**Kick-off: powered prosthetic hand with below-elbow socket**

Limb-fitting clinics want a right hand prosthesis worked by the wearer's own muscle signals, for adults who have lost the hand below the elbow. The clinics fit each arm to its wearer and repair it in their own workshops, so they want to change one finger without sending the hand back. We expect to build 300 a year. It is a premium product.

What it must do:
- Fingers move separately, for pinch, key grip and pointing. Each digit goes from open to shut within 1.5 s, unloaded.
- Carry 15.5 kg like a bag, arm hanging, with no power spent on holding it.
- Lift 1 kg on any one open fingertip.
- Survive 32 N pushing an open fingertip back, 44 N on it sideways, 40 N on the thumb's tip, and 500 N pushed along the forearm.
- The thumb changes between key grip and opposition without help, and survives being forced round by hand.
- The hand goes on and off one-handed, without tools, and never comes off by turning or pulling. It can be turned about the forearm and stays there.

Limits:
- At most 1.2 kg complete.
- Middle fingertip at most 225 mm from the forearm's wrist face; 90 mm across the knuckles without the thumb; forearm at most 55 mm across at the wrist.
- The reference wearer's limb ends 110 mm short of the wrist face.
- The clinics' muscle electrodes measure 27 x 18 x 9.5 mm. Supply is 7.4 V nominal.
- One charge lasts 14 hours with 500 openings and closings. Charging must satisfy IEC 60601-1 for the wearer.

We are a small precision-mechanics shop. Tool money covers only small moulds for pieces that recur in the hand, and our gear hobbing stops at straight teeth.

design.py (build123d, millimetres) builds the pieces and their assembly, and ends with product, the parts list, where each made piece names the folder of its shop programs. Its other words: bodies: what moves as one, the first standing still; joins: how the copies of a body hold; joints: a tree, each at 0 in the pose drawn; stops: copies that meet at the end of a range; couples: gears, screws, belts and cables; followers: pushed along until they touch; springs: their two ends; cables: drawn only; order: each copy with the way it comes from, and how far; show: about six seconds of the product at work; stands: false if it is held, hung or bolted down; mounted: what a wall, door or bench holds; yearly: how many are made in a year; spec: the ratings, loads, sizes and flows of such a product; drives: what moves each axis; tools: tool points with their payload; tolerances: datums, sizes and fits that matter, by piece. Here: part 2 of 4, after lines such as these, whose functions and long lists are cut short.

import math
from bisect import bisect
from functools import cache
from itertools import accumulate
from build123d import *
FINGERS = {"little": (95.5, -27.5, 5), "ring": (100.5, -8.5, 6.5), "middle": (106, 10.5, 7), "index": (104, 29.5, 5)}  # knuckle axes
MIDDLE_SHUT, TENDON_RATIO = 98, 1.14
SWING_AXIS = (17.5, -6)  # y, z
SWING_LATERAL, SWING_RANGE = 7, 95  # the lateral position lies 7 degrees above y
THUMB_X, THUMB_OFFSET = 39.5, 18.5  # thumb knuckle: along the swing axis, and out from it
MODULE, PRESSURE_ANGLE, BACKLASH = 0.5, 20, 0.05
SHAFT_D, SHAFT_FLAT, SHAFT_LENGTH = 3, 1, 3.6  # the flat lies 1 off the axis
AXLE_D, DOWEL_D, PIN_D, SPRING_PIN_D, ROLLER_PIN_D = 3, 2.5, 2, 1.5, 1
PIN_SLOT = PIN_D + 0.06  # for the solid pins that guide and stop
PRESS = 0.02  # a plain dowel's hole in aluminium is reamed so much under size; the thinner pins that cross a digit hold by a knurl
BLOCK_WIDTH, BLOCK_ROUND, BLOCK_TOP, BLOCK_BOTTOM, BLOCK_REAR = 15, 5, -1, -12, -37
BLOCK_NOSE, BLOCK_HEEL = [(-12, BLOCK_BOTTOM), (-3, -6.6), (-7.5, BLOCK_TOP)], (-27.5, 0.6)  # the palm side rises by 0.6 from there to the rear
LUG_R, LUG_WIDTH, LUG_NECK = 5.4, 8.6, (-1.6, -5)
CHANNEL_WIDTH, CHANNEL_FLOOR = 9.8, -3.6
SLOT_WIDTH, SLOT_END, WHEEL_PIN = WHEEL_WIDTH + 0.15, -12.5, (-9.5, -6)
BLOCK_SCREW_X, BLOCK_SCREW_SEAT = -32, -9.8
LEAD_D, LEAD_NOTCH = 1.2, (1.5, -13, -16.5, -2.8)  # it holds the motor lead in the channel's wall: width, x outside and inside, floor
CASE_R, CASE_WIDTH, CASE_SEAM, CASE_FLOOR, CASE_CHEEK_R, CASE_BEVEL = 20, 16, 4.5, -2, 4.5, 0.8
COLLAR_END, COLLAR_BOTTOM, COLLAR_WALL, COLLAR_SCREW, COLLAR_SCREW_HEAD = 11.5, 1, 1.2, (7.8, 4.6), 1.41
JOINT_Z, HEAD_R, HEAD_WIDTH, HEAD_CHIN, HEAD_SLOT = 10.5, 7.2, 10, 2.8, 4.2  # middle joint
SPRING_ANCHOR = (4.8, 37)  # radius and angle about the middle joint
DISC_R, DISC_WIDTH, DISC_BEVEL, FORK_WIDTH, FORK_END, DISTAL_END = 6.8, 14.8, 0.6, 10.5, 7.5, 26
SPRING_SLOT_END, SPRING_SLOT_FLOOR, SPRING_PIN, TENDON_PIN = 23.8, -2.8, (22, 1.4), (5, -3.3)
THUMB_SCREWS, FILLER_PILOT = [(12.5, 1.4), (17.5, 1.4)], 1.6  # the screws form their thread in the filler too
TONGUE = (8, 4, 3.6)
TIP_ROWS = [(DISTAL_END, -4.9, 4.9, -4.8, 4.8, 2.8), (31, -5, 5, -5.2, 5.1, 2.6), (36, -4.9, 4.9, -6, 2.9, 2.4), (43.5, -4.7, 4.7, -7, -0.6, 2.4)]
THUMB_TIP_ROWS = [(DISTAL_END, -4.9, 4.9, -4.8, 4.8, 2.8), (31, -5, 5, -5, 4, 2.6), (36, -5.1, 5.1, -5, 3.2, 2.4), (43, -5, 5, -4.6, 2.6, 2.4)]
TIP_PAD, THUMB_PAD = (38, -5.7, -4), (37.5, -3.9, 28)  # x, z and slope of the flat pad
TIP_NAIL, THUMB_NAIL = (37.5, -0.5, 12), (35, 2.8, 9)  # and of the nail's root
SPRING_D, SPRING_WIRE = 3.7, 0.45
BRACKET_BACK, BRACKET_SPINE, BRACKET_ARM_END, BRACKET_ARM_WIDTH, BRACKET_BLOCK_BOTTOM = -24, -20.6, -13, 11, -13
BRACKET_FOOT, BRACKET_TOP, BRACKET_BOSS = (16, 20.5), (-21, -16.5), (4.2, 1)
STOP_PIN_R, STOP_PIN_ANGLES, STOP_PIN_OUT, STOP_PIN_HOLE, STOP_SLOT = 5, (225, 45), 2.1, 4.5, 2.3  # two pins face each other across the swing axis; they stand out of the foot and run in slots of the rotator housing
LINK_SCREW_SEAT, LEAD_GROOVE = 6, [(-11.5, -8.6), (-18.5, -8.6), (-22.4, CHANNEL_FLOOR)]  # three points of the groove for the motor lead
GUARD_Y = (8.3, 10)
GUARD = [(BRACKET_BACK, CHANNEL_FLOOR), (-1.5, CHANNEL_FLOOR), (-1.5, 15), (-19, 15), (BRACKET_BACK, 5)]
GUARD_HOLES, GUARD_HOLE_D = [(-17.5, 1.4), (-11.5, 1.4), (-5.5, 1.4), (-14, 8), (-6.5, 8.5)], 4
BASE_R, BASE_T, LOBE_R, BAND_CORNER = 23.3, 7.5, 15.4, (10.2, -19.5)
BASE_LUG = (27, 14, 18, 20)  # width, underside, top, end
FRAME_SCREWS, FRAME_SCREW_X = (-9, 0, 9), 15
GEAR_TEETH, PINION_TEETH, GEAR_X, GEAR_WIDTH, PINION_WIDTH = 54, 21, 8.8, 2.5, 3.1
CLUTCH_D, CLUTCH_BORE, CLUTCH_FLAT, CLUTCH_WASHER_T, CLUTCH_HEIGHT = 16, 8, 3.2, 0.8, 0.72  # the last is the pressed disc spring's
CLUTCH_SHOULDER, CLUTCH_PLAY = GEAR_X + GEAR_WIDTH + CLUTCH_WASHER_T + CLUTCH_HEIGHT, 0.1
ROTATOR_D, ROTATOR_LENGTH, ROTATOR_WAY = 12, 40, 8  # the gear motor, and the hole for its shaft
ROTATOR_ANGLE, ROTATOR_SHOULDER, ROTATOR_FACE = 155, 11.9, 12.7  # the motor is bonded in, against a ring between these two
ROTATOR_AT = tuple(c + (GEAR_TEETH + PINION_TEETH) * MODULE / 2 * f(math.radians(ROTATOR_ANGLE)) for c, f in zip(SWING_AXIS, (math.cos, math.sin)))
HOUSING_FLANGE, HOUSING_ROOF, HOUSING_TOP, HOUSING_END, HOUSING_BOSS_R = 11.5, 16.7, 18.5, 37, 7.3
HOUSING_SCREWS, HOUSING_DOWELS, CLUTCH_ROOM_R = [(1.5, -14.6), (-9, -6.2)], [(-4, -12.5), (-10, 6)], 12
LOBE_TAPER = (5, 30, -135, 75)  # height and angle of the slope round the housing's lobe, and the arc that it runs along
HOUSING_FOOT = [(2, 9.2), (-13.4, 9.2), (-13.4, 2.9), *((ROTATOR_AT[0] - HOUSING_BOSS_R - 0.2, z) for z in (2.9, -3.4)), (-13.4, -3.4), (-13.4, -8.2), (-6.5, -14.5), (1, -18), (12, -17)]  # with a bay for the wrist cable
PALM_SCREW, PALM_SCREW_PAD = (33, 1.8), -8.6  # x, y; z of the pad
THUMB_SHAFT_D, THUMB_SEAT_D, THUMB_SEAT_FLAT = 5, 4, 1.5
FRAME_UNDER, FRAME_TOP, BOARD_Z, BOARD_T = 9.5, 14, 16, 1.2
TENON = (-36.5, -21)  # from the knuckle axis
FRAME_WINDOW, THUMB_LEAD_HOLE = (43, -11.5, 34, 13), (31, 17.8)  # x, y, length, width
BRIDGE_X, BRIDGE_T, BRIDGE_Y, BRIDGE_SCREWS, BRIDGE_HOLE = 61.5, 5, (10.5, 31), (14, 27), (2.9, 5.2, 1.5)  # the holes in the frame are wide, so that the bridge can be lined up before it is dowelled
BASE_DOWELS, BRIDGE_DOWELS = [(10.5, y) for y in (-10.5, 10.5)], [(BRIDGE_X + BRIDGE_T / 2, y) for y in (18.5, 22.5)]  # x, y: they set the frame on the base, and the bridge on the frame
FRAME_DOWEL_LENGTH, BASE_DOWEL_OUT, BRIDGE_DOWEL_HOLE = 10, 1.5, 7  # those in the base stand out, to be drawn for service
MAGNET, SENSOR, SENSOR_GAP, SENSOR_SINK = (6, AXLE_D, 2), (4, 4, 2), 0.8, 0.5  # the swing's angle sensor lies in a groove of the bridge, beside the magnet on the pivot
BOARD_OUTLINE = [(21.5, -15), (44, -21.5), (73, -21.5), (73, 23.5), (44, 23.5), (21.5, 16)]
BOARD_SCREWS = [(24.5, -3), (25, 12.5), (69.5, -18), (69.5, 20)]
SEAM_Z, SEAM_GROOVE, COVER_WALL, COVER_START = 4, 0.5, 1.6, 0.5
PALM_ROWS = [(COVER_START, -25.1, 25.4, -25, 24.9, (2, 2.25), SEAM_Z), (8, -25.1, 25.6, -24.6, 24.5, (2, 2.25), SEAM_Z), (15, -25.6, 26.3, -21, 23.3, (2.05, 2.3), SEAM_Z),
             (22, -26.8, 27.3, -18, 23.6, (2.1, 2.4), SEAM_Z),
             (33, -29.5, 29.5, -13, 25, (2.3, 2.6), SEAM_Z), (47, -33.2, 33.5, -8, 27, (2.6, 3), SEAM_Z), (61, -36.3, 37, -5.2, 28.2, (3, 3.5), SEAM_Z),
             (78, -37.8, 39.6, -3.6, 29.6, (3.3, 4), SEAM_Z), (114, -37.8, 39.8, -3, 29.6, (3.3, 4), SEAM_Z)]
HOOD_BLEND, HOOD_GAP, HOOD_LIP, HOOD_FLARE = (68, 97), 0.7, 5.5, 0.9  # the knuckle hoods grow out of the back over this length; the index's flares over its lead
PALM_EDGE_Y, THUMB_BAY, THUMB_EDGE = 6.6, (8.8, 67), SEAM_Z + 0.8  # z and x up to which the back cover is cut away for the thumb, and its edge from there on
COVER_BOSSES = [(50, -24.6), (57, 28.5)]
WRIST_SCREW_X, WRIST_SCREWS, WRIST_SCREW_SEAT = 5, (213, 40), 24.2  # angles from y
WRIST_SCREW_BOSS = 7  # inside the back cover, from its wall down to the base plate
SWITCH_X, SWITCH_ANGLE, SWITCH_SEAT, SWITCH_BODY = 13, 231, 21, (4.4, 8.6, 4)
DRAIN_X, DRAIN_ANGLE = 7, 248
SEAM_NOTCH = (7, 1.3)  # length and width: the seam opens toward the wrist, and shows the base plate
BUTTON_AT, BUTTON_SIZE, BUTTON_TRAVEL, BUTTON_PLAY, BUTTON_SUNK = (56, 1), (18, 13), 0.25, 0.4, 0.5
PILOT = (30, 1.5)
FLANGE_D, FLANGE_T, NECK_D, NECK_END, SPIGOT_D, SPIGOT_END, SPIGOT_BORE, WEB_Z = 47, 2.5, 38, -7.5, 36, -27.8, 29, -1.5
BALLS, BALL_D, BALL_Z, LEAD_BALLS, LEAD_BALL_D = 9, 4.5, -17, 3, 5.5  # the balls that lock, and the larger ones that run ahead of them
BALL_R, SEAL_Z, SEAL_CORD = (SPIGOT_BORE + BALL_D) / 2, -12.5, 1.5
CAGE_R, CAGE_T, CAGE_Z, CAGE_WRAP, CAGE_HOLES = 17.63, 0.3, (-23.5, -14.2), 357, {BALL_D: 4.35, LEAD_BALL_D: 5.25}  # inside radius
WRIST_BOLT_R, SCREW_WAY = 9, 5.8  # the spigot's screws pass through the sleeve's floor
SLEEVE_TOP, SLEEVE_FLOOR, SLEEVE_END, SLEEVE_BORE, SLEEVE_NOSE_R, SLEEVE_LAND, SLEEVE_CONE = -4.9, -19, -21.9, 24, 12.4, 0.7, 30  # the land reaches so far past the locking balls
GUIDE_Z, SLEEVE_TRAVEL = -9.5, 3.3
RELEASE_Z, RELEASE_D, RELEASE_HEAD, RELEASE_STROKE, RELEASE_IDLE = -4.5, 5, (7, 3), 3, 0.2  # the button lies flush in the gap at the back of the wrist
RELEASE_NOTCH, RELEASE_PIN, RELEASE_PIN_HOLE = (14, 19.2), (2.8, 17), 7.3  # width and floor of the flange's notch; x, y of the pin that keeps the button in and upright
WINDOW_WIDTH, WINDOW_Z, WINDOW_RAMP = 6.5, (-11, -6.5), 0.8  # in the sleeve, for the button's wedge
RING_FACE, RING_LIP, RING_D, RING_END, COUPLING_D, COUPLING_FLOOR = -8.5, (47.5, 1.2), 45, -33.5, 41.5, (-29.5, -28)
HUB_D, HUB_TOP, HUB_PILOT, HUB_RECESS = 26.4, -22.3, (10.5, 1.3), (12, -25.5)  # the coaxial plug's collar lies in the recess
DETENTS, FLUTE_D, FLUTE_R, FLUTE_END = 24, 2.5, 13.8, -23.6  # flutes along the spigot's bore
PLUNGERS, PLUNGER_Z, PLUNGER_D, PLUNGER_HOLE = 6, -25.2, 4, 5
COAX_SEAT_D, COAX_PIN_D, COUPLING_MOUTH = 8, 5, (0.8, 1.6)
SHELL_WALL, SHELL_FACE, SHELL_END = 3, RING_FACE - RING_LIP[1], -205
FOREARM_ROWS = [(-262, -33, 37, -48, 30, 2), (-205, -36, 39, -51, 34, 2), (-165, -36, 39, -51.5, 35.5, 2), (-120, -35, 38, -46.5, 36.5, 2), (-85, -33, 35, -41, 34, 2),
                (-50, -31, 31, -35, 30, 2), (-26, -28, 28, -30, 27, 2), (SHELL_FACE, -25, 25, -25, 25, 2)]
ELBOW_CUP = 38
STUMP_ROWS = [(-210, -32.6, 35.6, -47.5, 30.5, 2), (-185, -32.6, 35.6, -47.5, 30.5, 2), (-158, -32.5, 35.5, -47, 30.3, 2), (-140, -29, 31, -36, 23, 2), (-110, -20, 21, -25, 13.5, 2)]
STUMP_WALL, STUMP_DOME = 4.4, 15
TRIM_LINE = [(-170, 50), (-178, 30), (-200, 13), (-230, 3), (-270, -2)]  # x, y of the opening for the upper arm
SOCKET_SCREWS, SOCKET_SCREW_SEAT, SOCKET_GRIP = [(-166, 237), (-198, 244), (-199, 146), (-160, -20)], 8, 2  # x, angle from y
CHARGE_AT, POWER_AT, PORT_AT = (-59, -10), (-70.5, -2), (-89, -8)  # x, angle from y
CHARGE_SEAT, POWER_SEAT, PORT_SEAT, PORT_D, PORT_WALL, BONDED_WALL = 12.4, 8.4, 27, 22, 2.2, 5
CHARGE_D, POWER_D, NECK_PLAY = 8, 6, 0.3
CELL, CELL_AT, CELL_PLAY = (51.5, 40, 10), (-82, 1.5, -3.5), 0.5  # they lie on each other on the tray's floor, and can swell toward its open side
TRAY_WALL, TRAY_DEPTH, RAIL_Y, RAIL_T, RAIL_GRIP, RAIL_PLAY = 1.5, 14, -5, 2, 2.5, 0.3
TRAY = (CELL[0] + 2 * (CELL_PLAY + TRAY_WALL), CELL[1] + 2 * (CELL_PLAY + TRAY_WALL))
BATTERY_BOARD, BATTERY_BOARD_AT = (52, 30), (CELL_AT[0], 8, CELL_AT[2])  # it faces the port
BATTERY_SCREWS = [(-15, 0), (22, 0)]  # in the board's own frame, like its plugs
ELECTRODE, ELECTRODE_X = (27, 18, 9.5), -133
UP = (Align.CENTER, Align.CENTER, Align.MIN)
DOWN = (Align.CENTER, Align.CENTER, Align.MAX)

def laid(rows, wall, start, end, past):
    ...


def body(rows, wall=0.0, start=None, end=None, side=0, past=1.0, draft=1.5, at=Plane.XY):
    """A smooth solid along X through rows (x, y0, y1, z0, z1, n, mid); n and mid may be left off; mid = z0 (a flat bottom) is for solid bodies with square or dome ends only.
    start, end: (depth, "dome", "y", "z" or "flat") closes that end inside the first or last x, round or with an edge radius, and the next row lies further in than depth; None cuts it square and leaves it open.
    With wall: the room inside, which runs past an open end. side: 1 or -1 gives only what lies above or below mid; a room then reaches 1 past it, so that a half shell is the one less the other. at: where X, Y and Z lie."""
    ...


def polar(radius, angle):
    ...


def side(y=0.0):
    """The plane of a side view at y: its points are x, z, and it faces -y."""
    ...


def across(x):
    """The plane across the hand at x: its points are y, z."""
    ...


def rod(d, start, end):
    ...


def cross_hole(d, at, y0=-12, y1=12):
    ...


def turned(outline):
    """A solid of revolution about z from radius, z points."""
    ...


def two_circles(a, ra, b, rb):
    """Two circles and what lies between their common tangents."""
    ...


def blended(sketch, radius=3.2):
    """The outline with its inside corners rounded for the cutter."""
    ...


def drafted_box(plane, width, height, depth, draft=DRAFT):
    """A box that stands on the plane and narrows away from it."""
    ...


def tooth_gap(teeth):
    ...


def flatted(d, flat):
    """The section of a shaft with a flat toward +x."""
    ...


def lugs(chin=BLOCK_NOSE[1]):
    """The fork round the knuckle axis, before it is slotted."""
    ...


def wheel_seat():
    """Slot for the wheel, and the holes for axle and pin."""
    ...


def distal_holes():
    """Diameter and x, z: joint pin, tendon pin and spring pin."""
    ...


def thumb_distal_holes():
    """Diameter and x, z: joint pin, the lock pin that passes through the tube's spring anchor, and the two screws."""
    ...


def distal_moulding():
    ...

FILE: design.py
def make_distal():
    with BuildPart() as distal:
        add(distal_moulding())
        add([cross_hole(d, at) for d, at in distal_holes()], mode=Mode.SUBTRACT)
    return distal.part


def make_thumb_distal():
    with BuildPart() as distal:
        add(distal_moulding())
        add([cross_hole(d, at) for d, at in thumb_distal_holes()], mode=Mode.SUBTRACT)
    return distal.part


def tip_pocket():
    return drafted_box(Plane((DISTAL_END - 2, 0, 0), z_dir=(1, 0, 0), x_dir=(0, 1, 0)), TONGUE[1] + 0.3, TONGUE[2] + 0.3, TONGUE[0] + 2.2, 0.6)


def tip_outside(rows, pad, nail):
    with BuildPart(mode=Mode.PRIVATE) as tip:
        add(body(rows, end=(4, "dome"), draft=0))
        with Locations(Location((pad[0], 0, pad[1]), (0, -pad[2], 0))):
            Box(24, 14, 5, align=DOWN, mode=Mode.SUBTRACT)
        with BuildSketch(side()):
            x, z, slope = nail
            Polygon((x, z), (x + 10, z - 10 * math.tan(math.radians(slope))), (x + 10, z + 5), (x - 2, z + 5), align=None)
        extrude(amount=7, both=True, mode=Mode.SUBTRACT)
    return tip.part


def make_fingertip():
    with BuildPart() as tip:
        add(tip_outside(TIP_ROWS, TIP_PAD, TIP_NAIL))
        add(tip_pocket(), mode=Mode.SUBTRACT)
    return tip.part


def make_thumb_tip():
    with BuildPart() as tip:
        add(tip_outside(THUMB_TIP_ROWS, THUMB_PAD, THUMB_NAIL))
        add(tip_pocket(), mode=Mode.SUBTRACT)
    return tip.part


def make_thumb_filler():
    """Closes the spring slot of the thumb, which has no spring."""
    with BuildPart() as filler:
        with BuildSketch(side()):
            Polygon((FORK_END + 0.2, SPRING_SLOT_FLOOR), (SPRING_SLOT_END - 0.25, SPRING_SLOT_FLOOR), (SPRING_SLOT_END - 0.25, 4.8), (FORK_END + 0.2, 5.6), align=None)
            with Locations(*THUMB_SCREWS):
                Circle(FILLER_PILOT / 2, mode=Mode.SUBTRACT)
        extrude(amount=HEAD_SLOT / 2 - 0.15, both=True)
    return filler.part


def spring_ends():
    """The return spring's two pins, x and z in the frame of the shut distal segment."""
    return polar(SPRING_ANCHOR[0], SPRING_ANCHOR[1] + MIDDLE_SHUT), SPRING_PIN


def coil(outer, wire, length):
    with BuildPart() as spring:
        Cylinder(outer / 2, length, align=UP)
        Hole(outer / 2 - wire)
    return spring.part


RETURN_SPRING_LENGTH = round(math.dist(*spring_ends()) + SPRING_PIN_D, 2)  # inside the hooks, which go round the far side of both pins


def make_return_spring():
    return coil(SPRING_D, SPRING_WIRE, RETURN_SPRING_LENGTH)


# ---- Thumb mount

def stop_pins():
    """x, y on the bracket's foot. Both land together, so that a push on the thumb does not lever the shaft and its bearings sideways."""
    return [(x - THUMB_OFFSET, y) for x, y in (polar(STOP_PIN_R, angle) for angle in STOP_PIN_ANGLES)]


def stop_slots():
    """The middle lines of the stop slots, in the hand's y, z: each pin has room at its sides and touches only the ends."""
    short = math.degrees((STOP_SLOT - PIN_SLOT) / 2 / STOP_PIN_R)
    swings = (short, SWING_RANGE / 2, SWING_RANGE - short)
    return [Edge.make_three_point_arc(*(Vector(SWING_AXIS) + Vector(polar(STOP_PIN_R, SWING_LATERAL - angle - swing)) for swing in swings)) for angle in STOP_PIN_ANGLES]


def make_thumb_bracket():
    axis = -THUMB_OFFSET
    with BuildPart() as bracket:
        with BuildSketch(side()) as carrier:  # spine with foot and top arm
            with Locations((BRACKET_BACK, BRACKET_TOP[0])):
                Rectangle(BRACKET_ARM_END - BRACKET_BACK, BRACKET_FOOT[1] - BRACKET_TOP[0], align=Align.MIN)
            with Locations((BRACKET_SPINE, BRACKET_TOP[1])):
                Rectangle(20, BRACKET_FOOT[0] - BRACKET_TOP[1], align=Align.MIN, mode=Mode.SUBTRACT)
            fillet(carrier.vertices().filter_by_position(Axis.X, BRACKET_SPINE - 0.1, BRACKET_SPINE + 0.1), 1.6)
        extrude(amount=BRACKET_ARM_WIDTH / 2, both=True)
        for width, front in ((LUG_WIDTH, 0), (BLOCK_WIDTH, -LUG_R)):  # knuckle block, which narrows to the lugs
            with BuildSketch(side()):
                Polygon((BRACKET_BACK, BRACKET_BLOCK_BOTTOM), (BLOCK_NOSE[0][0] - 1.7, BRACKET_BLOCK_BOTTOM), BLOCK_NOSE[1], (-LUG_R, CHANNEL_FLOOR), (BRACKET_BACK, CHANNEL_FLOOR), align=None)
                split(bisect_by=Plane.YZ.offset(front), keep=Keep.BOTTOM)
            extrude(amount=width / 2, both=True)
        with BuildSketch(side(BRACKET_ARM_WIDTH / 2)):  # the wall that carries the guard
            Polygon(GUARD[0], (-LUG_R, CHANNEL_FLOOR), (-LUG_R, BLOCK_TOP), (BRACKET_BACK, BLOCK_TOP), align=None)
        extrude(amount=BRACKET_ARM_WIDTH / 2 - GUARD_Y[0])
        with BuildSketch(side(GUARD_Y[0])) as guard:
            Polygon(*GUARD, align=None)
            fillet(guard.vertices().filter_by_position(Axis.X, BRACKET_BACK + 1, 0), 3)
            with Locations(*GUARD_HOLES):
                Circle(GUARD_HOLE_D / 2, mode=Mode.SUBTRACT)
        extrude(amount=GUARD_Y[0] - GUARD_Y[1])
        with BuildSketch(side(BRACKET_ARM_WIDTH / 2)):  # root fillet behind the lugs
            with Locations((-LUG_R, CHANNEL_FLOOR)):
                Rectangle(1.6, 1.6, align=(Align.MAX, Align.MIN))
            with Locations((-LUG_R - 1.6, CHANNEL_FLOOR + 1.6)):
                Circle(1.6, mode=Mode.SUBTRACT)
        extrude(amount=(BRACKET_ARM_WIDTH + LUG_WIDTH) / 2)
        add(lugs())
        add(wheel_seat(), mode=Mode.SUBTRACT)
        add(rod(BRACKET_BOSS[0], (axis, 0, BRACKET_TOP[0]), (axis, 0, BRACKET_TOP[0] - BRACKET_BOSS[1])))
        add(rod(AXLE_D - PRESS, (axis, 0, BRACKET_TOP[0] - 2), (axis, 0, BRACKET_TOP[1] + 1.6)), mode=Mode.SUBTRACT)
        add(rod(THUMB_SEAT_D, (axis, 0, BRACKET_FOOT[0] - 1.6), (axis, 0, BRACKET_FOOT[1])), mode=Mode.SUBTRACT)
        add(rod(2.5, (axis, 0, sum(BRACKET_FOOT) / 2), (axis, BRACKET_ARM_WIDTH, sum(BRACKET_FOOT) / 2)), mode=Mode.SUBTRACT)  # M2.5 set screw
        add([rod(PIN_D - PRESS, (*at, BRACKET_FOOT[1]), (*at, BRACKET_FOOT[1] - STOP_PIN_HOLE)) for at in stop_pins()], mode=Mode.SUBTRACT)
        add(cross_hole(4, WHEEL_PIN, LINK_SCREW_SEAT), mode=Mode.SUBTRACT)
        with BuildSketch(side(-BLOCK_WIDTH / 2)):
            SlotArc(Edge.make_three_point_arc(*LEAD_GROOVE), LEAD_NOTCH[0])
        extrude(amount=-LEAD_NOTCH[0], mode=Mode.SUBTRACT)
    return bracket.part


def thumb_shaft_outline():
    r, seat, low, shoulder = THUMB_SHAFT_D / 2, THUMB_SEAT_D / 2 - 0.01, BASE_T - 4.8, THUMB_X - BRACKET_FOOT[1]
    top, collar, journal = THUMB_X - BRACKET_FOOT[0] - 0.2, CLUTCH_D / 2, CLUTCH_BORE / 2 - 0.02
    return [(0, low), (r - 0.3, low), (r + 0.004, low + 0.3), (r + 0.004, BASE_T), (3.3, BASE_T), (3.3, BASE_T + 0.3), (collar, BASE_T + 0.3), (collar, GEAR_X), (journal, GEAR_X), (journal, CLUTCH_SHOULDER - 0.2),
            (journal - 0.2, CLUTCH_SHOULDER), (r, CLUTCH_SHOULDER), (r, shoulder - 0.3), (r - 0.3, shoulder), (seat, shoulder), (seat, top - 0.3), (seat - 0.3, top), (0, top)]


def shaft_flats():
    """How far off the axis, and from which height on: for the clutch washer and for the bracket's set screw."""
    return [(CLUTCH_FLAT, GEAR_X + GEAR_WIDTH - 0.2), (THUMB_SEAT_FLAT, THUMB_X - BRACKET_FOOT[1] + 0.5)]


def make_thumb_shaft():
    with BuildPart() as shaft:
        add(turned(thumb_shaft_outline()))
        with Locations(*((flat + 1, 0, start) for flat, start in shaft_flats())):
            Box(2, 6, 5, align=UP, mode=Mode.SUBTRACT)
    return shaft.part


def make_clutch_washer():
    """Turns with the shaft, so that the gear slips between two flat faces and the spring and nut are never dragged."""
    with BuildPart() as washer:
        with BuildSketch():
            Circle(CLUTCH_D / 2 + 2 * CLUTCH_PLAY)
            add(flatted(CLUTCH_BORE + 2 * CLUTCH_PLAY, CLUTCH_FLAT + CLUTCH_PLAY), mode=Mode.SUBTRACT)
        extrude(amount=CLUTCH_WASHER_T)
    return washer.part


def spur_gear(teeth, width, bore):
    with BuildPart() as gear:
        with BuildSketch():
            Circle((teeth / 2 + 1) * MODULE)
            add([Rot(0, 0, (k + 0.5) * 360 / teeth) * Face(tooth_gap(teeth)) for k in range(teeth)], mode=Mode.SUBTRACT)
            add(bore, mode=Mode.SUBTRACT)
        extrude(amount=width)
    return gear.part


CLUTCH_RELIEF = (6, 0.2)  # radius and depth of the recess in both faces of the gear, which bears on a ring outside it


def make_swing_gear():
    r, depth = CLUTCH_RELIEF
    with BuildPart() as gear:
        add(spur_gear(GEAR_TEETH, GEAR_WIDTH, Face(Wire.make_circle(CLUTCH_BORE / 2))))
        with Locations((0, 0, 0), (0, 0, GEAR_WIDTH - depth)):
            Cylinder(r, depth, align=UP, mode=Mode.SUBTRACT)
    return gear.part


def make_swing_pinion():
    return spur_gear(PINION_TEETH, PINION_WIDTH, flatted(SHAFT_D + 0.02, SHAFT_FLAT + 0.01))


def lobe_foot():
    """Radius and height at which the lobe's slope runs out, just off the wall."""
    high, angle, _, _ = LOBE_TAPER
    return LOBE_R + 0.2, HOUSING_TOP - high - 0.2 / math.tan(math.radians(angle))


def make_rotator_housing():
    """Built along its own z, which is the hand's x."""
    y, z = ROTATOR_AT
    with BuildSketch() as sleeve:  # for the motor, with the pad that the palm cover is screwed to
        with Locations(ROTATOR_AT):
            Circle(HOUSING_BOSS_R)
        with Locations((PALM_SCREW[1], PALM_SCREW_PAD)):
            RectangleRounded(6.4, 9, 0.5, align=(Align.CENTER, Align.MIN))
    with BuildSketch() as gear_room:
        add(two_circles(SWING_AXIS, LOBE_R, ROTATOR_AT, HOUSING_BOSS_R + 0.1))
        add(two_circles(SWING_AXIS, LOBE_R - 1, (PALM_SCREW[1], PALM_SCREW_PAD + 1.8), 3.9))
        add(two_circles(ROTATOR_AT, HOUSING_BOSS_R, (PALM_SCREW[1], PALM_SCREW_PAD + 1.8), 3.9))
    with BuildSketch() as flange:
        add(gear_room.sketch)
        with BuildLine():
            FilletPolyline(*HOUSING_FOOT, radius=3.1)
            Line(HOUSING_FOOT[-1], HOUSING_FOOT[0])
        make_face()
    with BuildPart() as housing:
        for outline, top in ((flange, HOUSING_FLANGE), (gear_room, HOUSING_TOP), (sleeve, HOUSING_END)):
            extrude(Pos(0, 0, BASE_T) * blended(outline.sketch), amount=top - BASE_T, dir=(0, 0, 1))
        (r, foot), (_, angle, start, end) = lobe_foot(), LOBE_TAPER
        with Locations(Location(SWING_AXIS, start)):
            slope = (HOUSING_TOP - foot) * math.tan(math.radians(angle))
            add(Solid.revolve(Face(Wire.make_polygon([(r, 0, foot), (r, 0, HOUSING_TOP), (r - slope, 0, HOUSING_TOP)])), end - start, Axis.Z), mode=Mode.SUBTRACT)
            with Locations(*((*polar(r, turn), foot) for turn in (0, end - start))):
                Cone(0, slope - 0.01, HOUSING_TOP - foot, align=UP, mode=Mode.SUBTRACT)
        with BuildSketch(Plane.XY.offset(BASE_T)):
            add(two_circles(SWING_AXIS, (GEAR_TEETH / 2 + 1) * MODULE + 0.3, ROTATOR_AT, (PINION_TEETH / 2 + 1) * MODULE + 0.4))
        extrude(amount=ROTATOR_SHOULDER - BASE_T, mode=Mode.SUBTRACT)
        add([rod(2 * CLUTCH_ROOM_R, (*SWING_AXIS, BASE_T), (*SWING_AXIS, HOUSING_ROOF)), rod(ROTATOR_D + 0.04, (y, z, ROTATOR_FACE), (y, z, HOUSING_END))], mode=Mode.SUBTRACT)
        with BuildSketch(Plane.XY.offset(HOUSING_ROOF)):  # their ends stop the swing
            for slot in stop_slots():
                SlotArc(slot, STOP_SLOT)
        extrude(amount=HOUSING_TOP - HOUSING_ROOF, mode=Mode.SUBTRACT)
        for d, places in ((ROTATOR_WAY, [ROTATOR_AT]), (THUMB_SHAFT_D + 0.5, [SWING_AXIS]), (2.7, HOUSING_SCREWS), (DOWEL_D + 0.02, HOUSING_DOWELS)):
            with Locations(*places):
                Hole(d / 2)
        add(rod(3, (PALM_SCREW[1], z, PALM_SCREW[0]), (PALM_SCREW[1], PALM_SCREW_PAD, PALM_SCREW[0])), mode=Mode.SUBTRACT)
    return housing.part


def make_thumb_bridge():
    """Built along its own z, which is the hand's x."""
    y, z = SWING_AXIS
    with BuildPart() as bridge:
        with BuildSketch(Plane.XY.offset(BRIDGE_X)) as outline:
            Polygon((BRIDGE_Y[0], FRAME_UNDER), (BRIDGE_Y[0], z - 6), (y + 5, z - 6), (BRIDGE_Y[1], z + 2), (BRIDGE_Y[1], FRAME_UNDER), align=None)
            fillet(outline.vertices().filter_by_position(Axis.Y, z - 7, z + 3), 5)
        extrude(amount=BRIDGE_T)
        with Locations(Location((y, z, BRIDGE_X), (180, 0, 0))):
            CounterBoreHole(2.5, 3.51, 3)  # bearing 683, bonded in
        with Locations((y, FRAME_UNDER, BRIDGE_X + BRIDGE_T)):
            Box(SENSOR[0] + 1, 2 * (FRAME_UNDER - z), 2 * SENSOR_SINK, mode=Mode.SUBTRACT)
        add([rod(2.5, (at, FRAME_UNDER, BRIDGE_X + BRIDGE_T / 2), (at, FRAME_UNDER - 8, BRIDGE_X + BRIDGE_T / 2)) for at in BRIDGE_SCREWS], mode=Mode.SUBTRACT)
        add([rod(PIN_D - PRESS, (at, FRAME_UNDER, x), (at, FRAME_UNDER - BRIDGE_DOWEL_HOLE, x)) for x, at in BRIDGE_DOWELS], mode=Mode.SUBTRACT)
    return bridge.part


# ---- Chassis

def wrist_bolts():
    return [polar(WRIST_BOLT_R, 120 * k) for k in range(3)]


def base_outline():
    with BuildSketch(mode=Mode.PRIVATE) as outline:
        Circle(BASE_R)
        add(two_circles(SWING_AXIS, LOBE_R, BAND_CORNER, 3.2))
    return blended(outline.sketch)


def make_base_plate():
    """Built along its own z, which is the hand's x."""
    width, under, top, end = BASE_LUG
    with BuildPart() as base:
        extrude(base_outline(), amount=BASE_T)
        with BuildSketch(Plane.XY.offset(BASE_T)):
            with Locations((0, (under + top) / 2)):
                RectangleRounded(width, top - under, 1)
        extrude(amount=end - BASE_T)
        Cylinder(PILOT[0] / 2, PILOT[1], align=UP, mode=Mode.SUBTRACT)
        with BuildSketch():  # way for the wrist cable
            Circle(4.4)
            with Locations((-5.5, 0)):
                SlotCenterToCenter(11, 5.5)
        extrude(amount=BASE_T, mode=Mode.SUBTRACT)
        with Locations((*SWING_AXIS, BASE_T)):
            Hole(5.51, 5)  # bearing 685, bonded in
            Hole(4.5, 5.3)
        for d, places in ((3, wrist_bolts()), (2.5, HOUSING_SCREWS), (DOWEL_D - PRESS, HOUSING_DOWELS)):
            add([rod(d, (*at, 0), (*at, BASE_T)) for at in places], mode=Mode.SUBTRACT)
        add([rod(3.2, (y, under, FRAME_SCREW_X), (y, top, FRAME_SCREW_X)) for y in FRAME_SCREWS], mode=Mode.SUBTRACT)
        add([rod(PIN_D - PRESS, (y, under, x), (y, top, x)) for x, y in BASE_DOWELS], mode=Mode.SUBTRACT)
        add([rod(2, (*polar(BASE_R + 1, a), WRIST_SCREW_X), (*polar(BASE_R - 6, a), WRIST_SCREW_X)) for a in WRIST_SCREWS], mode=Mode.SUBTRACT)
    return base.part


def frame_outline():
    half = CHANNEL_WIDTH / 2 - 0.03
    places = list(FINGERS.values())
    front = [point for x, y, _ in places for point in ((x + TENON[1], y - half), (x + TENON[1], y + half))]
    return [(BASE_T, -13.5), (20, -13.5), (27, -20.5), (50, -28.5), (places[0][0] + TENON[0], front[0][1]), *front, (64, front[-1][1]), (54, 32), (22, 21.5), (BASE_T, 19.5)]

def make_palm_frame():
    x, y, length, width = FRAME_WINDOW
    with BuildPart() as frame:
        with BuildSketch(Plane.XY.offset(FRAME_UNDER)):
            Polygon(*frame_outline(), align=None)
            with Locations((x, y)):
                RectangleRounded(length, width, 4, mode=Mode.SUBTRACT)
        extrude(amount=FRAME_TOP - FRAME_UNDER)
        for fx, fy, fz in FINGERS.values():  # a tenon for the channel of each knuckle block
            with BuildSketch(Plane.XY.offset(fz + CHANNEL_FLOOR)):
                with Locations((fx + sum(TENON) / 2, fy)):
                    RectangleRounded(TENON[1] - TENON[0], CHANNEL_WIDTH - 0.06, 1.5)
            extrude(amount=FRAME_UNDER - fz - CHANNEL_FLOOR)
        with Locations(*((*at, FRAME_TOP) for at in BOARD_SCREWS)):
            Cylinder(2.4, BOARD_Z - FRAME_TOP, align=UP)
        for d, places in ((3, [(fx + BLOCK_SCREW_X, fy) for fx, fy, _ in FINGERS.values()]), (3, [(FRAME_SCREW_X, at) for at in FRAME_SCREWS]), (2, BOARD_SCREWS), (2.4, COVER_BOSSES),
                          (PIN_D - PRESS, BASE_DOWELS + BRIDGE_DOWELS)):
            with Locations(*places):
                Hole(d / 2)
        with Locations(*((BRIDGE_X + BRIDGE_T / 2, at, FRAME_TOP) for at in BRIDGE_SCREWS)):
            CounterBoreHole(BRIDGE_HOLE[0] / 2, BRIDGE_HOLE[1] / 2, BRIDGE_HOLE[2])
        with Locations((*THUMB_LEAD_HOLE, FRAME_TOP), Location((*THUMB_LEAD_HOLE, FRAME_UNDER), (180, 0, 0))):
            CounterBoreHole(RUBBER_GROMMET_HOLE / 2, RUBBER_GROMMET_OD / 2 + 0.25, grommet_sink())
    return frame.part


def grommet_sink():
    return (FRAME_TOP - FRAME_UNDER - RUBBER_GROMMET_T) / 2


def make_main_board():
    with BuildPart() as board:
        with BuildSketch():
            Polygon(*BOARD_OUTLINE, align=None)
            with Locations(*BOARD_SCREWS):
                Circle(1.1, mode=Mode.SUBTRACT)
        extrude(amount=BOARD_T)
    return board.part


# ---- Covers

def spaced(points, count):
    """Points at even steps along a fine chain."""
    run = [0, *accumulate(math.dist(a, b) for a, b in zip(points, points[1:]))]
    spots = [(min(bisect(run, s := run[-1] * k / count), len(run) - 1), s) for k in range(count + 1)]
    return [tuple(a + (b - a) * (s - run[i - 1]) / (run[i] - run[i - 1]) for a, b in zip(points[i - 1], points[i])) for i, s in spots]


def hood_line(wall):
    """y, z across the four knuckle hoods, from seam to seam."""
    r = CASE_WIDTH / 2 + HOOD_GAP + COVER_WALL - wall
    crowns = [(y, z + CASE_R - CASE_WIDTH / 2) for _, y, z in FINGERS.values()]
    y0, y1 = crowns[0][0] - r, crowns[-1][0] + r
    steps = [y0 + (y1 - y0) * (1 - math.cos(k * math.pi / 300)) / 2 for k in range(301)]
    height = lambda y: max(z + max(math.sqrt(max(r * r - (y - c) ** 2, 0)), (4.6 - wall) * (crowns[0][0] < y < crowns[-1][0])) for c, z in crowns if abs(y - c) < 11)
    flared = lambda y: y + HOOD_FLARE * max(y - crowns[-1][0], 0) / r
    return [(y0, SEAM_Z), *((flared(y), height(y)) for y in steps), (flared(y1), SEAM_Z)]


def back_skin(wall):
    """The back of the hand: a dome at the wrist that grows into four hoods."""
    hoods, wires, drop = spaced(hood_line(wall), 56), [], 1 if wall else 0
    for x, y0, y1, _, z1, (n, _), _ in laid(PALM_ROWS, wall, None, None, 1):
        turns = [k * math.pi / 200 for k in range(201)]
        dome = spaced([((y0 + y1) / 2 - (y1 - y0) / 2 * math.copysign(abs(math.cos(t)) ** (2 / n), math.cos(t)), SEAM_Z + (z1 - SEAM_Z) * abs(math.sin(t)) ** (2 / n)) for t in turns], 56)
        t = min(max((x - HOOD_BLEND[0]) / (HOOD_BLEND[1] - HOOD_BLEND[0]), 0), 1)
        share = t * t * (3 - 2 * t)
        points = [Vector(x, *(a + (b - a) * share for a, b in zip(p, q))) for p, q in zip(dome, hoods)]
        points[0], points[-1] = points[0] - Vector(0, 0, drop), points[-1] - Vector(0, 0, drop)
        wires.append(Wire([Edge.make_spline(points, parameters=list(range(57))), Edge.make_line(points[-1], points[0])]))
    return Solid.make_loft(wires)


def radial(x, angle, radius):
    """A plane that faces out from the wrist axis; its x is the hand's."""
    return Plane((x, *polar(radius, angle)), x_dir=(1, 0, 0), z_dir=(0, *polar(1, angle)))


def wrist_screw_hole(angle):
    seat = radial(WRIST_SCREW_X, angle, WRIST_SCREW_SEAT)
    return [Solid.make_cylinder(1.1, 6, seat.offset(-4)), Solid.make_cylinder(2.15, 4, seat)]


def base_room(gap):
    """What base plate and rotator housing need inside the covers."""
    return [rod(2 * (BASE_R + gap), (-1, 0, 0), (BASE_T + 0.3, 0, 0)), rod(2 * (LOBE_R + 0.3), (-1, *SWING_AXIS), (HOUSING_TOP + 0.3, *SWING_AXIS))]


@cache
def back_outside():
    return back_skin(0)


def make_back_cover():
    places = list(FINGERS.values())
    with BuildPart() as cover:
        add(back_outside())
        with BuildPart(mode=Mode.SUBTRACT):
            add(back_skin(COVER_WALL))
            with Locations(*((*at, FRAME_TOP) for at in COVER_BOSSES)):
                Cylinder(2.6, 20, align=UP, mode=Mode.SUBTRACT)
            with Locations(radial(WRIST_SCREW_X, WRIST_SCREWS[1], BASE_R)):
                Cylinder(WRIST_SCREW_BOSS / 2, 6, align=UP, mode=Mode.SUBTRACT)
        add([rod(1.7, (*at, FRAME_TOP), (*at, FRAME_TOP + 6)) for at in COVER_BOSSES], mode=Mode.SUBTRACT)
        with BuildSketch():  # each hood ends just ahead of its knuckle
            lips = [point for x, y, _ in places for point in ((x + HOOD_LIP, y - 8.4), (x + HOOD_LIP, y + 8.4))]
            Polygon((lips[0][0], -45), (130, -45), (130, 45), (lips[-1][0], 45), *lips[-2:0:-1], align=None)
        extrude(amount=40, mode=Mode.SUBTRACT)
        for (x, y, z), way in ((places[0], 1), (places[-1], -1)):  # the sides sweep back to the knuckle blocks
            with BuildSketch(side(y)):
                with BuildLine(Location((x, z))):
                    edge = Spline((-7.5, -1.5), (-3, 0), (1.2, 3.6), (3.2, 10), (HOOD_LIP + 0.3, 21))
                    Polyline(edge @ 1, (15, 21), (15, -1.5), edge @ 0)
                make_face()
            extrude(amount=15 * way, mode=Mode.SUBTRACT)
        with BuildSketch(side(15)):
            Polygon((-1, 0), (120, 0), (120, THUMB_EDGE), (THUMB_BAY[1] + 4, THUMB_EDGE), (THUMB_BAY[1], THUMB_BAY[0]), (-1, THUMB_BAY[0]), align=None)
        extrude(amount=-30, mode=Mode.SUBTRACT)
        add([base_room(0.1)[0], *wrist_screw_hole(WRIST_SCREWS[1])], mode=Mode.SUBTRACT)
        with Locations(Vector(*frame_outline()[-1], FRAME_TOP) + Vector(-0.2, 0.4, 0.2)):  # the screw's boss is notched round the frame's corner
            Box(2, 3, 3, align=(Align.MIN, Align.MAX, Align.MAX), mode=Mode.SUBTRACT)
        with BuildSketch(Plane.XY.offset(BOARD_Z)):
            with Locations(BUTTON_AT):
                Ellipse(BUTTON_SIZE[0] / 2 + 0.25, BUTTON_SIZE[1] / 2 + 0.25)
        extrude(amount=20, mode=Mode.SUBTRACT)
    return cover.part


def make_program_button():
    x, y = BUTTON_AT
    top = back_outside().find_intersection_points(Axis((x, y, 50), (0, 0, -1)))[0][0].Z
    under = top - COVER_WALL - 1 - BUTTON_PLAY
    with BuildPart() as button:
        with BuildSketch(Plane.XY.offset(under)):
            with Locations(BUTTON_AT):
                Ellipse(BUTTON_SIZE[0] / 2, BUTTON_SIZE[1] / 2)
        extrude(amount=6)
        add(Pos(0, 0, -BUTTON_SUNK) * back_outside(), mode=Mode.INTERSECT)
        with BuildSketch(Plane.XY.offset(under)):  # the rim that keeps it under the cover
            with Locations(BUTTON_AT):
                Ellipse(BUTTON_SIZE[0] / 2 + 1.2, BUTTON_SIZE[1] / 2 + 1.2)
        extrude(amount=-1)
        add(rod(3.5, (x, y, under - 1), (x, y, BOARD_Z + BOARD_T + TACT_SWITCH_H)))
    return button.part


def make_palm_cover():
    x, y = PALM_SCREW
    switch = radial(SWITCH_X, SWITCH_ANGLE, SWITCH_SEAT)
    length, width, depth = SWITCH_BODY
    with BuildPart() as cover:
        add(body(PALM_ROWS, side=-1, draft=0))
        with BuildPart(mode=Mode.SUBTRACT):
            add(body(PALM_ROWS, COVER_WALL, side=-1, draft=0))
            add(rod(8.6, (x, y, PALM_SCREW_PAD), (x, y, -20)), mode=Mode.SUBTRACT)
            with Locations(switch.offset(-depth - 0.8)):
                Box(length + 4.8, width + 3.4, 12, align=UP, mode=Mode.SUBTRACT)
        with BuildPart(mode=Mode.SUBTRACT):  # shadow groove along the seam
            with Locations((0, 0, SEAM_Z - SEAM_GROOVE)):
                Box(200, 100, 2 * SEAM_GROOVE, align=UP)
            add(body(PALM_ROWS, SEAM_GROOVE, side=-1, draft=0), mode=Mode.SUBTRACT)
        with BuildSketch(Plane.XY.offset(-30)):  # the thumb's side is open, and the front edge is notched round the knuckle blocks
            (lx, ly, _), (rx, ry, _), (mx, my, _) = list(FINGERS.values())[:3]
            half, rear = BLOCK_WIDTH / 2 + 0.25, BLOCK_REAR - 0.25
            Polygon((-1, PALM_EDGE_Y), (21, PALM_EDGE_Y), (23, PALM_EDGE_Y - 1), (mx + rear, PALM_EDGE_Y - 1), (mx + rear, my - half), (mx + rear + 4, my - half), (mx + rear + 4, ry + half), (rx + rear, ry + half), (rx + rear, ry - half),
                    (rx + rear + 4, ry - half), (rx + rear + 4, ly + half), (lx + rear, ly + half), (lx + rear, -45), (130, -45), (130, 45), (-1, 45), align=None)
        extrude(amount=40, mode=Mode.SUBTRACT)
        add([*base_room(0.1), *wrist_screw_hole(WRIST_SCREWS[0])], mode=Mode.SUBTRACT)
        add([rod(3.3, (x, y, 0), (x, y, -20)), rod(6.1, (x, y, PALM_SCREW_PAD - 2.4), (x, y, -20))], mode=Mode.SUBTRACT)
        with Locations(switch):  # recess and pocket for the on-off switch
            Box(length + 3, width + 1.6, 6, align=UP, mode=Mode.SUBTRACT)
            Box(length + 0.3, width + 0.3, depth, align=DOWN, mode=Mode.SUBTRACT)
            Box(2.4, width - 2, depth + 2, align=DOWN, mode=Mode.SUBTRACT)
        with Locations((0, -BASE_R, SEAM_Z)):
            Box(2 * SEAM_NOTCH[0], 6, 2 * SEAM_NOTCH[1], mode=Mode.SUBTRACT)
        with BuildSketch(radial(DRAIN_X, DRAIN_ANGLE, BASE_R - 3)):  # drain slot
            SlotOverall(4.5, 1.4)
        extrude(amount=6, mode=Mode.SUBTRACT)
    return cover.part


# ---- Wrist
# Pushed on, the lead balls meet the coupling's mouth and cam the sleeve off the locking balls, which follow them in; behind the groove's edge it springs back and locks them.
# It stays locked at every angle: only the button's wedge lifts the sleeve, under 17 N, and then the hand is pulled off. The detents press sideways and do not push it out.
# Balls, sleeve, button and detents run in PTFE grease.

def spigot_outline():
    r, bore, groove = SPIGOT_D / 2 - 0.035, SPIGOT_BORE / 2, SPIGOT_D / 2 - 0.82 * SEAL_CORD
    pilot, bed, (low, high) = PILOT[0] / 2 - 0.05, CAGE_R - 0.02, (CAGE_Z[0] - 0.1, CAGE_Z[1] + 0.1)
    return [(COAX_SEAT_D / 2, PILOT[1] - 0.1), (pilot - 0.3, PILOT[1] - 0.1), (pilot, PILOT[1] - 0.4), (pilot, 0), (FLANGE_D / 2, 0), (FLANGE_D / 2, 0.5 - FLANGE_T), (FLANGE_D / 2 - 0.5, -FLANGE_T), (NECK_D / 2, -FLANGE_T),
            (NECK_D / 2, NECK_END), (r, NECK_END), (r, SEAL_Z + 1), (groove, SEAL_Z + 1), (groove, SEAL_Z - 1), (r, SEAL_Z - 1), (r, high), (bed, high), (bed, low), (r, low),
            (r, SPIGOT_END + 1), (r - 0.5, SPIGOT_END), (bore + 0.7, SPIGOT_END), (bore, SPIGOT_END + 1), (bore, WEB_Z), (COAX_SEAT_D / 2, WEB_Z)]


def ball_seats():
    """Diameter, angle, and the centre's radius and z: the locking balls on the sleeve's land, then the lead balls on its cone. All stand out equally far."""
    count, cone = BALLS + LEAD_BALLS, math.radians(SLEEVE_CONE)
    r = BALL_R + (BALL_D - LEAD_BALL_D) / 2
    z = BALL_Z - SLEEVE_LAND - (LEAD_BALL_D / 2 - (r - SPIGOT_BORE / 2) * math.cos(cone)) / math.sin(cone)
    seats = [(LEAD_BALL_D, (k + 0.5) * 360 / count, r, z) if k % (count // LEAD_BALLS) == 0 else (BALL_D, (k + 0.5) * 360 / count, BALL_R, BALL_Z) for k in range(count)]
    return sorted(seats)


def ball_holes(size):
    return [rod(size(d), (*polar(10, angle), z), (*polar(20, angle), z)) for d, angle, _, z in ball_seats()]


def make_ball_cage():
    """A split band, sprung over the balls and bonded in the spigot's groove. Its holes are smaller than they are, so that none falls out of a hand that is taken off."""
    with BuildPart() as cage:
        with BuildSketch(Plane.XZ):
            with Locations((CAGE_R, CAGE_Z[0])):
                Rectangle(CAGE_T, CAGE_Z[1] - CAGE_Z[0], align=Align.MIN)
        revolve(axis=Axis.Z, revolution_arc=CAGE_WRAP)
        add(ball_holes(CAGE_HOLES.get), mode=Mode.SUBTRACT)
    return cage.part


def make_wrist_spigot():
    with BuildPart() as spigot:
        add(turned(spigot_outline()))
        add(ball_holes(lambda d: d + 0.1), mode=Mode.SUBTRACT)
        add([rod(3.2, (*at, WEB_Z), (*at, PILOT[1])) for at in wrist_bolts()], mode=Mode.SUBTRACT)
        with Locations((0, 0, SPIGOT_END)):
            with PolarLocations(FLUTE_R, DETENTS):
                Cylinder(FLUTE_D / 2, FLUTE_END - SPIGOT_END, align=UP, mode=Mode.SUBTRACT)
        with BuildSketch():
            with Locations((0, RELEASE_NOTCH[1])):
                RectangleRounded(RELEASE_NOTCH[0], 10, 3.2, align=(Align.CENTER, Align.MIN))
        extrude(amount=-FLANGE_T, mode=Mode.SUBTRACT)
        add([rod(RELEASE_D, (0, 10, RELEASE_Z), (0, FLANGE_D, RELEASE_Z)), rod(PIN_D - PRESS, (*RELEASE_PIN, 0), (*RELEASE_PIN, -RELEASE_PIN_HOLE)),
             rod(PIN_D - PRESS, (0, -10, GUIDE_Z), (0, -20, GUIDE_Z))], mode=Mode.SUBTRACT)
    return spigot.part


def sleeve_outline():
    r, land = SPIGOT_BORE / 2 - 0.03, BALL_Z - SLEEVE_LAND
    nose = land - (r - SLEEVE_NOSE_R) / math.tan(math.radians(SLEEVE_CONE))
    return [(SLEEVE_BORE / 2, SLEEVE_TOP), (r - 0.3, SLEEVE_TOP), (r, SLEEVE_TOP - 0.3), (r, land), (SLEEVE_NOSE_R, nose), (SLEEVE_NOSE_R, SLEEVE_END), (5, SLEEVE_END), (5, SLEEVE_FLOOR), (SLEEVE_BORE / 2, SLEEVE_FLOOR)]


RAMP_FOOT = SPIGOT_BORE / 2 - 0.03 - WINDOW_RAMP  # how far off the axis the 45 degree ramp meets the window's roof


def make_lock_sleeve():
    floor, roof = WINDOW_Z
    with BuildPart() as sleeve:
        add(turned(sleeve_outline()))
        with BuildSketch(side(10)):
            with Locations((0, floor)):
                RectangleRounded(WINDOW_WIDTH, roof - floor, 0.9, align=(Align.CENTER, Align.MIN))
        extrude(amount=-10, mode=Mode.SUBTRACT)
        with BuildSketch(Plane.YZ):  # the ramp that the button's wedge works on
            Polygon((RAMP_FOOT - 0.2, roof - 0.2), (RAMP_FOOT + 1, roof - 1.4), (RAMP_FOOT + 1, roof + 1), align=None)
        extrude(amount=SPIGOT_BORE / 2, both=True, mode=Mode.SUBTRACT)
        with BuildSketch(side(-10)):  # slot for the guide pin
            with Locations((0, GUIDE_Z - SLEEVE_TRAVEL / 2)):
                SlotCenterToCenter(SLEEVE_TRAVEL, PIN_SLOT, rotation=90)
        extrude(amount=10, mode=Mode.SUBTRACT)
        add([rod(SCREW_WAY, (*at, SLEEVE_END), (*at, SLEEVE_FLOOR)) for at in wrist_bolts()], mode=Mode.SUBTRACT)
    return sleeve.part


def release_outline():
    r, head, under, tip = RELEASE_D / 2 - 0.03, RELEASE_HEAD[0] / 2, RELEASE_NOTCH[1] + RELEASE_STROKE, RAMP_FOOT + RELEASE_IDLE
    top = under + RELEASE_HEAD[1]
    return [(0, tip), (r - 0.2, tip), (r, tip + 0.2), (r, under), (head, under), (head, top - 0.5), (head - 0.5, top), (0, top)]


RELEASE_FLAT = (RELEASE_PIN[0] - PIN_SLOT / 2, RELEASE_PIN[1] - PIN_D / 2, PIN_SLOT + RELEASE_STROKE)  # for the pin: how far off the axis, from which height on, how long


def make_release_button():
    """Its z runs out from the wrist's axis, its x to the fingers."""
    toe, tip, (flat, start, length) = WINDOW_Z[1] - RELEASE_Z, release_outline()[0][1], RELEASE_FLAT
    with BuildPart() as button:
        add(turned(release_outline()))
        with BuildSketch(side()):
            Polygon((toe, tip), (toe + RELEASE_D, tip), (toe + RELEASE_D, tip + RELEASE_D), align=None)
        extrude(amount=RELEASE_D, both=True, mode=Mode.SUBTRACT)
        with Locations((0, flat + 1, start)):
            Box(RELEASE_D, 2, length, align=UP, mode=Mode.SUBTRACT)
    return button.part


LOCK_SPRING = (12.2, 0.9, WEB_Z - SLEEVE_FLOOR)  # outside, wire, fitted length


def make_lock_spring():
    return coil(*LOCK_SPRING)


def ball_groove():
    """Radius, z corners of the coupling's groove: its near flank touches the locking balls 50 degrees off the radius, its far flank clears the lead balls."""
    reach = lambda r, d, centre, play: (d / 2 + play - (r - centre) * math.cos(math.radians(50))) / math.sin(math.radians(50))
    mouth, floor, (d, _, centre, z) = SPIGOT_D / 2, BALL_R + BALL_D / 2 + 0.1, ball_seats()[-1]
    return [*((r, z - reach(r, d, centre, 0.25)) for r in (mouth, floor)), *((r, BALL_Z + reach(r, BALL_D, BALL_R, 0.02)) for r in (floor, mouth))]


def coupling_outline():
    r, bore, (low, floor), (wider, deep) = COUPLING_D / 2 - 0.08, SPIGOT_D / 2, COUPLING_FLOOR, COUPLING_MOUTH
    return [(HUB_PILOT[0] / 2, low), (r - 0.5, low), (r, low + 0.5), (r, RING_FACE), (bore + wider, RING_FACE), (bore, RING_FACE - deep), *ball_groove()[::-1], (bore, floor), (HUB_PILOT[0] / 2, floor)]


def make_wrist_coupling():
    with BuildPart() as coupling:
        add(turned(coupling_outline()))
        add([rod(3.2, (*at, COUPLING_FLOOR[0]), (*at, COUPLING_FLOOR[1])) for at in wrist_bolts()], mode=Mode.SUBTRACT)
    return coupling.part


def hub_outline():
    r, pilot, floor, (recess_d, seat) = HUB_D / 2, HUB_PILOT[0] / 2 - 0.03, COUPLING_FLOOR[1], HUB_RECESS
    end = floor - HUB_PILOT[1]
    return [(COAX_SEAT_D / 2, end), (pilot - 0.3, end), (pilot, end + 0.3), (pilot, floor), (r, floor), (r, HUB_TOP - 0.3), (r - 0.3, HUB_TOP), (recess_d / 2, HUB_TOP), (recess_d / 2, seat), (COAX_SEAT_D / 2, seat)]


def plunger_seats():
    """The planes under the plungers' collars, facing out."""
    ways = [polar(1, 360 * (k + 0.5) / PLUNGERS) for k in range(PLUNGERS)]
    return [Plane((x * HUB_D / 2, y * HUB_D / 2, PLUNGER_Z), x_dir=(0, 0, 1), z_dir=(x, y, 0)) for x, y in ways]


def make_detent_hub():
    """Carries the plungers and the coaxial plug; its screws clamp the coupling to the lamination ring."""
    with BuildPart() as hub:
        add(turned(hub_outline()))
        add([rod(3, (*at, COUPLING_FLOOR[1]), (*at, HUB_TOP)) for at in wrist_bolts()], mode=Mode.SUBTRACT)
        with Locations(*plunger_seats()):
            Cylinder(PLUNGER_D / 2, PLUNGER_HOLE, align=DOWN, mode=Mode.SUBTRACT)
    return hub.part


RING_GROOVES = (-15, -21, -27)  # keys for the resin, 2 wide


def ring_outline():
    r, bore, lip = RING_D / 2, COUPLING_D / 2, RING_LIP[0] / 2
    keys = [point for z in RING_GROOVES[::-1] for point in ((r, z - 1), (r - 0.5, z - 1), (r - 0.5, z + 1), (r, z + 1))]
    return [(5, RING_END), (r - 0.5, RING_END), (r, RING_END + 0.5), *keys, (r, SHELL_FACE), (lip, SHELL_FACE), (lip, RING_FACE - 0.4), (lip - 0.4, RING_FACE), (bore + 0.3, RING_FACE), (bore, RING_FACE - 0.3),
            (bore, COUPLING_FLOOR[0]), (5, COUPLING_FLOOR[0])]


def make_lamination_ring():
    with BuildPart() as ring:
        add(turned(ring_outline()))
        add([rod(3.2, (*at, RING_END), (*at, COUPLING_FLOOR[0])) for at in wrist_bolts()], mode=Mode.SUBTRACT)
    return ring.part


# ---- Forearm

@cache
def forearm_outside():
    return body(FOREARM_ROWS, start=(ELBOW_CUP, "dome"), draft=0)


@cache
def stump_outside():
    return body(STUMP_ROWS, end=(STUMP_DOME, "dome"), draft=0)


def spot_on(solid, x, angle):
    """The plane that touches a solid where a ray from the forearm's axis leaves it."""
    way = Vector(0, *polar(1, angle))
    point, normal = solid.find_intersection_points(Axis(Vector(x, 0, -4) + way * 80, -way))[0]
    normal = normal if normal.dot(way) > 0 else -normal
    return Plane(point, x_dir=Vector(1, 0, 0) - normal * normal.X, z_dir=normal)


@cache
def forearm_spot(x, angle):
    return spot_on(forearm_outside(), x, angle)


@cache
def socket_seat(x, angle):
    """The plane under the head of a socket screw."""
    spot = forearm_spot(x, angle)
    point, _ = stump_outside().find_intersection_points(Axis(spot.origin, -spot.z_dir))[0]
    return spot.offset(SOCKET_GRIP - (point - spot.origin).length)


def battery_plane():
    return Plane(BATTERY_BOARD_AT, x_dir=(1, 0, 0), z_dir=(0, 1, 0))


def make_battery_tray():
    """Carries cells and board. It is wired outside the shell, slides in on two rails, and the inner socket's nose keeps it there."""
    (length, width), (x, floor, z) = TRAY, CELL_AT
    lip = RAIL_T / 2 + RAIL_PLAY
    with BuildPart() as tray:
        with BuildSketch(side(floor + TRAY_WALL)):
            with Locations((x, z)):
                RectangleRounded(length, width, TRAY_WALL + 0.5)
        extrude(amount=TRAY_DEPTH + TRAY_WALL)
        with BuildSketch(Plane((x, RAIL_Y, z))):  # the lips that straddle the rails, with a lead-in
            Polygon((2 - length / 2, lip), (length / 2 - 8, lip), (length / 2 - 2, lip + 1), (length / 2 - 2, lip + 2.5), (length / 2 - 8, lip + TRAY_WALL), (2 - length / 2, lip + TRAY_WALL), align=None)
            mirror(about=Plane.XZ)
        extrude(amount=width / 2 + RAIL_GRIP, both=True)
        with BuildSketch(side(floor)):
            with Locations((x, z)):
                RectangleRounded(length - 2 * TRAY_WALL, width - 2 * TRAY_WALL, 0.5)
            with Locations((x + length / 2, z - 4)):  # way for the cells' leads
                Rectangle(2 * TRAY_WALL + 1, 18)
        extrude(amount=TRAY_DEPTH, mode=Mode.SUBTRACT)
        with BuildSketch(battery_plane()):
            with Locations(*BATTERY_SCREWS):
                Circle(2.6)
        extrude(amount=floor + TRAY_WALL - BATTERY_BOARD_AT[1])
        with BuildSketch(battery_plane()):
            with Locations(*BATTERY_SCREWS):
                Circle(0.85)
        extrude(amount=-5.8, mode=Mode.SUBTRACT)  # blind, so that no screw can reach a cell
    return tray.part


def make_battery_board():
    with BuildPart() as board:
        with BuildSketch():
            Rectangle(*BATTERY_BOARD)
            with Locations(*BATTERY_SCREWS):
                Circle(1.2, mode=Mode.SUBTRACT)
        extrude(amount=BOARD_T)
    return board.part


def electrode_seats():
    return [spot_on(stump_outside(), ELECTRODE_X, angle).offset(-STUMP_WALL - 1.2) for angle in (90, 270)]


def arm_opening():
    with BuildPart(mode=Mode.PRIVATE) as opening:
        with BuildSketch():
            with BuildLine():
                edge = Spline(*TRIM_LINE)
                Polyline(edge @ 1, (TRIM_LINE[-1][0], TRIM_LINE[0][1]), edge @ 0)
            make_face()
        extrude(amount=60, both=True)
    return opening.part


def make_forearm_shell():
    with BuildPart() as shell:
        add(forearm_outside())
        split(bisect_by=across(SHELL_END + 0.1))
        with BuildPart(mode=Mode.SUBTRACT):
            add(body(FOREARM_ROWS, SHELL_WALL, start=(ELBOW_CUP, "dome"), draft=0))
            split(bisect_by=across(RING_END), keep=Keep.BOTTOM)
            with BuildSketch(Plane((CELL_AT[0], RAIL_Y, CELL_AT[2]), x_dir=(1, 0, 0), z_dir=(0, -1, 0))):  # rails for the battery tray, each with a stop
                end, edge = TRAY[0] / 2 + 0.1, TRAY[1] / 2 + RAIL_PLAY
                Polygon((-end - 6, 50), (-end + 4, edge + 2), (-end + 10, edge), (end, edge), (end, edge - 3), (end + 3, edge - 3), (end + 12, 50), align=None)
                mirror(about=Plane.XZ)
            extrude(amount=RAIL_T / 2, both=True, mode=Mode.SUBTRACT)
            for at in SOCKET_SCREWS:  # pads that bear on the inner socket
                add(Solid.make_cylinder(SOCKET_SCREW_SEAT / 2 + 1, SOCKET_GRIP + 1, socket_seat(*at).offset(0.1 - SOCKET_GRIP)), mode=Mode.SUBTRACT)
            for at, seat in ((CHARGE_AT, CHARGE_SEAT), (POWER_AT, POWER_SEAT), (PORT_AT, PORT_SEAT)):  # flat pads behind the fittings
                add(Solid.make_cylinder(seat / 2 + 1.2, 8, forearm_spot(*at).offset(-seat_depth(seat) - panel_thickness(seat))), mode=Mode.SUBTRACT)
        add([rod(RING_D + 0.3, (RING_END - 1, 0, 0), (0, 0, 0)), arm_opening()], mode=Mode.SUBTRACT)
        fittings = [(forearm_spot(*at).offset(-seat_depth(seat)), hole, seat) for at, hole, seat in ((CHARGE_AT, CHARGE_D + NECK_PLAY, CHARGE_SEAT), (POWER_AT, POWER_D + NECK_PLAY, POWER_SEAT), (PORT_AT, PORT_D, PORT_SEAT))]
        for plane, hole, seat in (*fittings, *((socket_seat(*at), 4.4, SOCKET_SCREW_SEAT) for at in SOCKET_SCREWS)):
            with Locations(plane):
                Cylinder(hole / 2, 12, mode=Mode.SUBTRACT)
                Cylinder(seat / 2, 6, align=UP, mode=Mode.SUBTRACT)
    return shell.part


def seat_depth(d):
    """How far a flat seat of this diameter is sunk into the round of the forearm."""
    return 2.6 if d > 20 else 0.6


def panel_thickness(seat):
    return PORT_WALL if seat > 20 else BONDED_WALL


def make_inner_socket():
    # Each wearer's own shape, like the shell
    length, width, depth = ELECTRODE
    limb = [(-258.5, -27.5, 31.5, -42.5, 25, 2), *((x, y0 + STUMP_WALL, y1 - STUMP_WALL, z0 + STUMP_WALL, z1 - STUMP_WALL, n) for x, y0, y1, z0, z1, n in STUMP_ROWS[:-1]),
            (STUMP_ROWS[-1][0] - STUMP_WALL, -16.5, 17.5, -21.5, 10, 2)]
    with BuildPart() as socket:
        add(forearm_outside())
        split(bisect_by=across(SHELL_END), keep=Keep.BOTTOM)
        add(stump_outside())
        for seat in electrode_seats():
            with BuildSketch(seat):
                RectangleRounded(length + 4, width + 4, 6)
            extrude(amount=STUMP_WALL + 2.5)
        add([body(limb, start=(ELBOW_CUP - 6, "dome"), end=(STUMP_DOME - STUMP_WALL, "dome"), draft=0), arm_opening()], mode=Mode.SUBTRACT)
        for seat in electrode_seats():
            with BuildSketch(seat):
                RectangleRounded(length + 0.4, width + 0.4, 4.2)
            extrude(amount=depth + 4, both=True, mode=Mode.SUBTRACT)
        with Locations(*(forearm_spot(*at) for at in SOCKET_SCREWS)):
            Cylinder(2.5, 14, align=DOWN, mode=Mode.SUBTRACT)  # for heat-set inserts M4
    return socket.part


# ---- Bought parts

HEADS = {"ISO4762": {2: (3.8, 2), 2.5: (4.5, 2.5), 3: (5.5, 3)}, "ISO7380": {2.5: (4.7, 1.4), 3: (5.7, 1.65), 4: (7.6, 2.2)}, "ISO7045": {2: (4, 1.6)}, "TAPPING": {1.7: (3.2, COLLAR_SCREW_HEAD), 1.9: (3.6, 1.58), 2.2: (4.2, 1.83)}}
